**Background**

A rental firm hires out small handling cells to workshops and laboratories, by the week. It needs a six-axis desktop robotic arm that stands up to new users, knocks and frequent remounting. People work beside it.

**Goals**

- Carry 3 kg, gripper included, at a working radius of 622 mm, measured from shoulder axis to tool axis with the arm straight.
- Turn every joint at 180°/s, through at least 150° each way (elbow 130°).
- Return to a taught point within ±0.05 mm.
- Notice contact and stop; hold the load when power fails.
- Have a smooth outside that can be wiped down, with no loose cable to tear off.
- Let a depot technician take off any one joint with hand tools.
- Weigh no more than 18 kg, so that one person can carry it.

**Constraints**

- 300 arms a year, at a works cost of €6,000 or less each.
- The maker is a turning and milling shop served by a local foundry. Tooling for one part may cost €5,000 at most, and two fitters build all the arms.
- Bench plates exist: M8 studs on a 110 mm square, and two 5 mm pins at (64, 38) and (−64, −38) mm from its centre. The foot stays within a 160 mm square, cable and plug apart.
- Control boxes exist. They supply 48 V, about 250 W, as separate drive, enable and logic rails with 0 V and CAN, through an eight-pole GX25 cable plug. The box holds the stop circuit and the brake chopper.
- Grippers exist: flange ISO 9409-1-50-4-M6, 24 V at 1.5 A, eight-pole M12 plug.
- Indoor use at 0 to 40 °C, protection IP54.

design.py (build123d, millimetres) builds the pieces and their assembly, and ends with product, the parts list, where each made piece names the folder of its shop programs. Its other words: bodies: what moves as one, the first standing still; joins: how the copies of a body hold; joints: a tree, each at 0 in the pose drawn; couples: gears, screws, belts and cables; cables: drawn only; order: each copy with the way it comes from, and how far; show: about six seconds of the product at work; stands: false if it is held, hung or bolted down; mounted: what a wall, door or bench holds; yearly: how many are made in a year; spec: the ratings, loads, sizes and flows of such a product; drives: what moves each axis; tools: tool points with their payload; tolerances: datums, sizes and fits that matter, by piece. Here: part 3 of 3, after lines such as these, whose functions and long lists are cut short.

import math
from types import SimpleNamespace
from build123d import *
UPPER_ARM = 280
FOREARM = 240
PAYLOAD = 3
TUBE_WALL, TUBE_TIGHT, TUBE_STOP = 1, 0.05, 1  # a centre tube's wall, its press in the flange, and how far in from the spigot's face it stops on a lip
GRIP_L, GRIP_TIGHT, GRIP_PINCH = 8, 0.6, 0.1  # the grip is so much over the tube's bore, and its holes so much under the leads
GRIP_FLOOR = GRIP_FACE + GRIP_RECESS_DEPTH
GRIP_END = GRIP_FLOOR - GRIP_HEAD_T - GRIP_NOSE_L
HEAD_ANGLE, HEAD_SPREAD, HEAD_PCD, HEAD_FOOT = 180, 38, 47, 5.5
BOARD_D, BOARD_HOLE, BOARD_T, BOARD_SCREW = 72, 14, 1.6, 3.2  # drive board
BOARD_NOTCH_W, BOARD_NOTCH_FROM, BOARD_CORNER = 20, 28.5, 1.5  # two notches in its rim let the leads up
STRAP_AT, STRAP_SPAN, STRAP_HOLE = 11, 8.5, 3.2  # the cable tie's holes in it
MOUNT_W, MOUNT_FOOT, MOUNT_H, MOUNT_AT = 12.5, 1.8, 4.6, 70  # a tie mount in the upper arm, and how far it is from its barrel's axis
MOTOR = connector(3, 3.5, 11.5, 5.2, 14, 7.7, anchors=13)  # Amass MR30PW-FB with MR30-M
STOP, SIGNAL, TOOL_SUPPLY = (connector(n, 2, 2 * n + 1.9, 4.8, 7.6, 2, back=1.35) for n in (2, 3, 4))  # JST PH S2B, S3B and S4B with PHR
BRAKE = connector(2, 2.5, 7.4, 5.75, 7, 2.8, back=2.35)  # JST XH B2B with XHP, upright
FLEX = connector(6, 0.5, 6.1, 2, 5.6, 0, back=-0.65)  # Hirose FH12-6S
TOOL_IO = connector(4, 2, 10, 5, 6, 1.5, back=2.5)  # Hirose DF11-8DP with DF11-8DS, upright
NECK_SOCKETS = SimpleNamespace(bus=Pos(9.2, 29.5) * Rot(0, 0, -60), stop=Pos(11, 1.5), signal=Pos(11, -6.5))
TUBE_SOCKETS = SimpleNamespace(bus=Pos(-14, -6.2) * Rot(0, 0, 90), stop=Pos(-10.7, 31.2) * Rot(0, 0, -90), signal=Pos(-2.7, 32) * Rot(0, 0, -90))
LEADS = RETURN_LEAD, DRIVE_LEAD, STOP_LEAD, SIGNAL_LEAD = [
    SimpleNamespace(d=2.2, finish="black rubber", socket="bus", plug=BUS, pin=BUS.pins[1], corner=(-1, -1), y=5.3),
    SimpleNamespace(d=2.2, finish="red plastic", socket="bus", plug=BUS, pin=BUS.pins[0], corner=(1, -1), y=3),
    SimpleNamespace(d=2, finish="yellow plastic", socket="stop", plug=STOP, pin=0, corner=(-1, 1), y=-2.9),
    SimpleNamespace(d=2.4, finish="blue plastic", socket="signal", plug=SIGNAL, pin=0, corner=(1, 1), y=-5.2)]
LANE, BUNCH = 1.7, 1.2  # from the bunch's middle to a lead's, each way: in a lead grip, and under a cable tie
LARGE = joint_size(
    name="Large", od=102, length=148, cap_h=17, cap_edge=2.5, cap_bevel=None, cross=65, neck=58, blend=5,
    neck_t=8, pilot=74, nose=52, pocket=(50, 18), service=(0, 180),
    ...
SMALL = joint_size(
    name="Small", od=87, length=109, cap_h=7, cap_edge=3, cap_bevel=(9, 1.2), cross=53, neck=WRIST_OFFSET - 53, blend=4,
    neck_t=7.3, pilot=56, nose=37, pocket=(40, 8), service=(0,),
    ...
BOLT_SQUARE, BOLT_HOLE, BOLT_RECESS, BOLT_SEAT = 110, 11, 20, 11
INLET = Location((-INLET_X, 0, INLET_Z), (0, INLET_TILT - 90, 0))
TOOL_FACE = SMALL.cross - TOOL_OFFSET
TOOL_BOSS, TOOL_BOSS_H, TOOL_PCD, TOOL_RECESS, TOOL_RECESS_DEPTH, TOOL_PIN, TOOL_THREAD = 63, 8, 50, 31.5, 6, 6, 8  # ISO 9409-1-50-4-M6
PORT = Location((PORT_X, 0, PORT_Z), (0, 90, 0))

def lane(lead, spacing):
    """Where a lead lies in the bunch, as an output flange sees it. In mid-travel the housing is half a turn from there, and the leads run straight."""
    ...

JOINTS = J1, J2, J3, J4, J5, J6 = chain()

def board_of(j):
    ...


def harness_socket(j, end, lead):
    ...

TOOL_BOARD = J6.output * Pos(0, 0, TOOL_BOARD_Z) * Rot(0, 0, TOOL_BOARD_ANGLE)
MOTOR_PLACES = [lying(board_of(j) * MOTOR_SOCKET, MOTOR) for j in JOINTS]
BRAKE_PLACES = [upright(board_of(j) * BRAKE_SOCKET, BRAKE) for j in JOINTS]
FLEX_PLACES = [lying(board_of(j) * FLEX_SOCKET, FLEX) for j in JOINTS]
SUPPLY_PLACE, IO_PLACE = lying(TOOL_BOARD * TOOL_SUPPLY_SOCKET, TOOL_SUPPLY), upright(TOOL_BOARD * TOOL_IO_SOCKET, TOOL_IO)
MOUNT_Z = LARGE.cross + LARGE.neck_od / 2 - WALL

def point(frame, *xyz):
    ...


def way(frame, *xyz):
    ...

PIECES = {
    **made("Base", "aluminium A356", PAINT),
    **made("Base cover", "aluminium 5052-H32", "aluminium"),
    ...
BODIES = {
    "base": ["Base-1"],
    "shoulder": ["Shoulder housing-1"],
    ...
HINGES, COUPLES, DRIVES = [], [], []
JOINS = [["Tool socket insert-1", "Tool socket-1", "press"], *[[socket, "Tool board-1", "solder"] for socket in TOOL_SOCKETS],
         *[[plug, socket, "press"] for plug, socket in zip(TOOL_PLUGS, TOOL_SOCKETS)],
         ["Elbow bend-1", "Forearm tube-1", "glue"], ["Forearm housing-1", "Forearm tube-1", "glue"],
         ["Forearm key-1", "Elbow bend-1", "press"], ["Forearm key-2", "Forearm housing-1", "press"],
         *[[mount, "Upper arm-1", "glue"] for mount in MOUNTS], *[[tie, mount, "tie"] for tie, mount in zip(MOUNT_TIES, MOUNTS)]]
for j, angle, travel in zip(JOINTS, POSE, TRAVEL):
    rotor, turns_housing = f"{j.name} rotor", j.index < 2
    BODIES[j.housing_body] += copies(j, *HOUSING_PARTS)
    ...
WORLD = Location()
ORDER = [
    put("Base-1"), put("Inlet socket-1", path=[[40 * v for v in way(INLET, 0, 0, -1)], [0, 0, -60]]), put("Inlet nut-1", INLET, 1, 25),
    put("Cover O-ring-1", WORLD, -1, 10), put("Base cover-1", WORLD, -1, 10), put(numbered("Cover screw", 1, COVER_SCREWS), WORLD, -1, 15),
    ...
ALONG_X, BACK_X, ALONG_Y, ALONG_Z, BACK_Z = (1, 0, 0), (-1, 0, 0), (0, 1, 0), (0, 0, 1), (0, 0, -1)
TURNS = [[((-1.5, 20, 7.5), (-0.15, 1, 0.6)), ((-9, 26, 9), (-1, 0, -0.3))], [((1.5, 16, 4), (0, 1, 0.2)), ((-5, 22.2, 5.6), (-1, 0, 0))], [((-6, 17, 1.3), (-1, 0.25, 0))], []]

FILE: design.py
EDGES = [(27.5, 8, -0.35), (25.5, 4.8, -0.15), (27, -0.5, -0.35), (27, -5.8, 0.1)]  # where each lead leaves the board toward the neck, and its slant


def turned_round(route):
    return [[body, at, [-v for v in heading]] for body, at, heading in reversed(route)]


def via(body, frame, *stations):
    return [[body, point(frame, *at), way(frame, *heading)] for at, heading in stations]


def from_plug(body, place, c, pin=0):
    """Where a lead leaves a plug."""
    return via(body, place, ((pin, 0, c.length + c.grip), ALONG_Z))


def from_neck_plug(j, lead):
    """Over the board's edge and down through its notch, into the carrier's window."""
    s, (x, y, slope) = j.s, EDGES[LEADS.index(lead)]
    down = ((x, y, s.board_z + BOARD_T + 2.5), (1, slope, 0)), ((34, y + 4 * slope, s.carrier_top), BACK_Z)
    return from_plug(j.housing_body, harness_socket(j, NECK_SOCKETS, lead), lead.plug, lead.pin) + via(j.housing_body, j.housing, *down)


def down_to_neck(j, lead):
    """On through the rear plate's notch, to the neck's axis."""
    s, notch = j.s, j.s.collar_od / 2 + 2.5
    down = ((notch, lead.y, s.cross + 19), BACK_Z), ((notch - 0.5, lead.y, s.cross + 8 - lane(lead, LANE)[0]), BACK_Z)
    return from_neck_plug(j, lead) + via(j.housing_body, j.housing, *down)


def along_upper_arm(j, lead):
    """On under the wall, to the tie mount."""
    (x, y), z = lane(lead, BUNCH), MOUNT_Z - MOUNT_H - 2 * BUNCH
    return from_neck_plug(j, lead) + via(j.housing_body, j.housing, ((44, lead.y, z - x), ALONG_X), ((MOUNT_AT, y, z - x), ALONG_X))


def up_the_tube(j, lead):
    """Through the lead grip and the centre tube, where the leads twist, and under the cable tie to their plugs."""
    s, body, deck = j.s, j.housing_body, board_of(j) * Pos(0, 0, BOARD_T)
    twist = (j.output.inverse() * j.housing * Rot(0, 0, 180)).orientation.Z
    route = via(j.output_body, j.output, *[((*lane(lead, LANE), z), ALONG_Z) for z in (GRIP_END, GRIP_FLOOR + GRIP_L)])
    for k in range(1, 5):
        route += via(j.output_body if k < 3 else body, j.output * Rot(0, 0, twist * k / 5), ((*lane(lead, LANE), s.carrier_z * k / 5), ALONG_Z))
    x, y = (BUNCH * v for v in lead.corner)
    high = 2 * BUNCH - y
    route += via(body, deck, ((x, y - 1.3, -6.5), ALONG_Z), ((x, STRAP_AT - 3, high), ALONG_Y), ((x, STRAP_AT, high), ALONG_Y), *TURNS[LEADS.index(lead)])
    return route + turned_round(from_plug(body, harness_socket(j, TUBE_SOCKETS, lead), lead.plug, lead.pin))


def harness(lead):
    """One lead of each of the six sections between inlet and J6. In the upper arm the leads change sides, one under the other."""
    x, y = lane(lead, LANE)
    inlet = [*via("base", INLET, ((-2.7 * y, -2.7 * x, -17), BACK_Z)),
             *via("base", WORLD, ((-12, -x, 22 - y), ALONG_X), ((8 + y, -x, 40), ALONG_Z), ((y, -x, 60), ALONG_Z))]
    elbow = via("forearm", J3.output, ((45, y, x - LARGE.neck), ALONG_X), ((FOREARM - SMALL.neck_face + 6, y, x - LARGE.neck), ALONG_X))
    slack = via("upper arm", J2.housing, ((UPPER_ARM / 2, 0, MOUNT_Z - 16 - 2 * x - y), ALONG_X))
    return [inlet + up_the_tube(J1, lead),
            down_to_neck(J1, lead) + up_the_tube(J2, lead),
            along_upper_arm(J2, lead) + slack + turned_round(along_upper_arm(J3, lead)),
            turned_round(up_the_tube(J3, lead)) + elbow + turned_round(down_to_neck(J4, lead)),
            turned_round(down_to_neck(J5, lead) + up_the_tube(J4, lead)),
            turned_round(down_to_neck(J6, lead) + up_the_tube(J5, lead))]


def tool_section(lead, side):
    """Only logic, CAN and a sleeved 0 V wire of 0.25 mm2 go on to the tool board, where a loop lets them be plugged in before the flange is set down.
    Two offcuts fill the last grip's other holes, and an empty plug covers the last stop socket."""
    r, z = 9 + side * BUNCH, 8 - side * BUNCH
    loop = ((-3 + side * BUNCH, 9, z + 1), (-0.3, 1, 0)), ((-11, 6 + r, z), BACK_X), ((-10 - r, 6, z), (0, -1, 0)), ((-10, 6 - r, z - 2), (1, -0.2, -0.3))
    return turned_round(up_the_tube(J6, lead)) + via("tool", TOOL_BOARD * Pos(0, 0, BOARD_T), *loop) + turned_round(from_plug("tool", SUPPLY_PLACE, TOOL_SUPPLY, 2 * side))


def joint_cables(j):
    """Motor, brake and encoder leads come up through the window and the notch opposite the neck, and are plugged in from above."""
    s, body = j.s, j.housing_body
    coil, deck, rise, cables = (s.air_gap + s.stator_od) / 4 + 0.5, s.board_z + BOARD_T, -BOARD_NOTCH_FROM - 3.5, []
    for k, (pin, finish) in enumerate(zip(MOTOR.pins, ("red plastic", "yellow plastic", "blue plastic"))):
        slot, y, under = 2 - 2 * k, -3.5 - 2 * k, coil < s.brake_od / 2
        leave = ((-s.brake_od / 2 - 1.5, slot, s.plate_top - 1), (-1, 0, 0.8)) if under else ((-coil - 1, slot, s.plate_top - 1), (-0.15, 0, 1))
        out = [((-coil, slot, s.stack_z + s.stack + s.winding), (-0.6, 0, 1) if under else ALONG_Z), leave]
        over = [((rise, y, s.ring_z), ALONG_Z), ((rise, y, deck + 1), ALONG_Z), ((rise + 7, y, deck + 8), ALONG_X), ((-pin - 8, y + 3, deck + 7), (1, 0, -0.2))]
        cables.append({"d": s.lead, "finish": finish, "through": via(body, j.housing, *out, *over) + turned_round(from_plug(body, MOTOR_PLACES[j.index], MOTOR, pin))})
    for pin in BRAKE.pins:
        y = 7 - pin
        out = (((-math.sqrt(s.brake_od ** 2 / 4 - y * y), y, s.plate_top + 4), BACK_X), ((rise, y, s.plate_top + 10), ALONG_Z), ((rise, y, deck + 7), ALONG_Z),
               ((rise + 5, y + 3.8, deck + 13.3), (1, 0.75, 0)))
        cables.append({"d": 1, "finish": "white plastic", "through": via(body, j.housing, *out) + turned_round(from_plug(body, BRAKE_PLACES[j.index], BRAKE, pin))})
    tail = via(body, j.housing, ((-HEAD_PCD / 2 - 3, 0, s.carrier_z - 3), BACK_X), ((rise, 0, s.carrier_top), ALONG_Z), ((rise, 0, deck - 3), ALONG_Z))
    return [*cables, {"d": 0.3, "finish": "orange plastic", "through": tail + turned_round(from_plug(body, FLEX_PLACES[j.index], FLEX))}]

# Supply rails and what hangs on them. The control box, which is left out, holds the mains supply, the fuses and the stop circuit; the grey cable brings three 48 V rails,
# 0 V and CAN to the inlet, and seven harness sections take them from board to board. The cable's screen earths the base through the inlet's shell.
#   Drive 48 V, 5 A mean, 12 A peak, fused 15 A (two inlet pins each way, 1.5 mm2, XT30, 15 A): feeds only the six-MOSFET bridges. The box's brake chopper holds it under 54 V
#     and stands on the arm's side of contactors and fuse, so it takes the braking energy during a stop too. All parts on this rail bear 100 V, and its clamps hold 87 V.
#   Enable 48 V, 0.7 A, fused 1 A (a lead and stop plugs of its own, 2 A; at the inlet its pin stands between the 0 V pins): the only supply of the brakes and, through a
#     blocking diode and each board's 12 V regulator, of the gate drivers. No motor can feed it, and it shares no sheath or plug with logic inside the arm.
#   Logic 48 V, 1.1 A, fused 1.6 A (signal plugs, 2 A): never switched; each board makes 3.3 V, 0.15 A from it for controller, CAN and encoders, and the tool board 24 V.
#   Stop button: on the control box; two contactors in series cut drive and enable, short enable to 0 V, and lay the chopper's resistor across drive. The bridges lose their
#     gates, and the loss of either rail alone closes all brakes whatever the controllers do. The gripper keeps its supply, and the encoders watch the standstill.
#   Cross-fault test: before each start the box switches logic, enable and drive on one after the other; every board measures enable and drive, and one that is live too soon
#     bars the start.
#   Release key: on the control box; while it is held, enable is on and drive is fed through 330 ohms, which is enough for the brake switches but gives no torque,
#     so that a chosen brake opens and the joint is moved by hand against its shorted motor.
#   CAN: one twisted pair in the signal plugs, from the box through all boards; it is terminated on the tool board.
#   Motors: three phase leads from each board's bridge (MR30, 15 A); at rated and peak torque the large take 8 A and 14.5 A, the small 2.5 A and 7.5 A.
#     A thermistor watches the bridge; the windings' heat is worked out from their current.
#   Brakes: 0.1 A from enable (JST XH), through three switches in series on each board: one held on by enable, one by drive over 42 V (a motor makes 40 V at
#     full speed), one by the controller. Whichever opens, the coil empties through a diode and a 26 V clamp, and the springs close the brake quickly.
#   Encoders: one read head for both absolute rings, 3.3 V and SPI on a flat flex tail; the rotor's pole angle is stored, so there is torque before a brake opens.
#   Tool port: 24 V, 1.5 A behind a switched electronic fuse, with 2 inputs, 2 short-proof outputs and 2 analogue lines that bear 0 V and 24 V,
#     on an eight-core lead to the M12 socket.
CABLES = [
    {"d": 9, "finish": "light grey plastic", "through": [*via("base", INLET, ((0, 0, 58), ALONG_Z), ((0, 0, 70), ALONG_Z)),
                                                         *via("base", WORLD, ((-166, -32, 36), (-0.55, -0.75, -0.35)), ((-180, -150, 5), (0.1, -1, 0)))]},
    *[{"d": lead.d, "finish": lead.finish, "through": route} for lead in LEADS for route in harness(lead)],
    *[{"d": lead.d, "finish": lead.finish, "through": tool_section(lead, side)} for lead, side in ((RETURN_LEAD, -1), (SIGNAL_LEAD, 1))],
    *[cable for j in JOINTS for cable in joint_cables(j)],
    # The tool socket's lead goes in through the socket's hole, plug first, and lies in a loop that reaches out of the flange.
    {"d": 2.8, "finish": "grey plastic", "through": [*via("tool", J6.output * PORT, ((0, 0, -11), BACK_Z)),
                                                     *via("tool", J6.output, ((21, -9.5, -19), (-0.35, -0.9, 0.3)), ((11, -21, -12), (-1, -0.2, 0.3)), ((-0.5, -18.5, -9.5), (-0.7, 0.7, 0))),
                                                     *turned_round(from_plug("tool", IO_PLACE, TOOL_IO))]},
]

product = {
    "name": "Six-axis desktop collaborative robot arm",
    "yearly": 300,
    "pieces": PIECES,
    "bodies": BODIES,
    "joins": JOINS,
    "joints": HINGES,
    "couples": COUPLES,
    "drives": DRIVES,
    "tools": [{"on": "Tool flange-1", "at": point(J6.output, 0, 0, TOOL_FACE), "payload_kg": PAYLOAD}],
    "cables": CABLES,
    "order": ORDER,
    # A centre tube is pressed into its warmed flange, and stays tight in a hot joint, so that the output encoder keeps its zero.
    "tolerances": {f"{s.name} output flange": {"features": [{"at": [0, 0, 0], "d": s.tube_od - TUBE_TIGHT, "size": "H7"}]} for s in (LARGE, SMALL)},
    "stands": False,
    "mounted": ["Base-1", "Bench stud-1"],
    "show": [{"move": {"J1": 10, "J2": -50, "J3": 12, "J4": -41, "J5": 20}, "seconds": 0.9},
             {"move": {"J2": -70, "J3": 0, "J4": -9}, "seconds": 0.6},
             {"move": {"J2": -50, "J3": 12, "J4": -41}, "seconds": 0.6},
             {"move": {"J1": 180, "J6": 120}, "seconds": 1.5},
             {"move": {"J2": -70, "J3": 0, "J4": -9}, "seconds": 0.6},
             {"move": {"J1": 110, "J2": -27, "J3": 55, "J4": -75, "J5": -70, "J6": 30}, "seconds": 1.1},
             {"move": {"J1": 0, "J2": 0, "J3": 0, "J4": 0, "J5": 0, "J6": 0}, "seconds": 1.1}],
    # IP54 is the arm's own rating; the GX cable plug has no seal
    "spec": {"grams": 15000, "volts": 48, "watts": 250, "ip": 54, "mates": [["Tool flange-1", f"PCD {TOOL_PCD}"], ["Base-1", f"holes {BOLT_SQUARE}"]]},
}
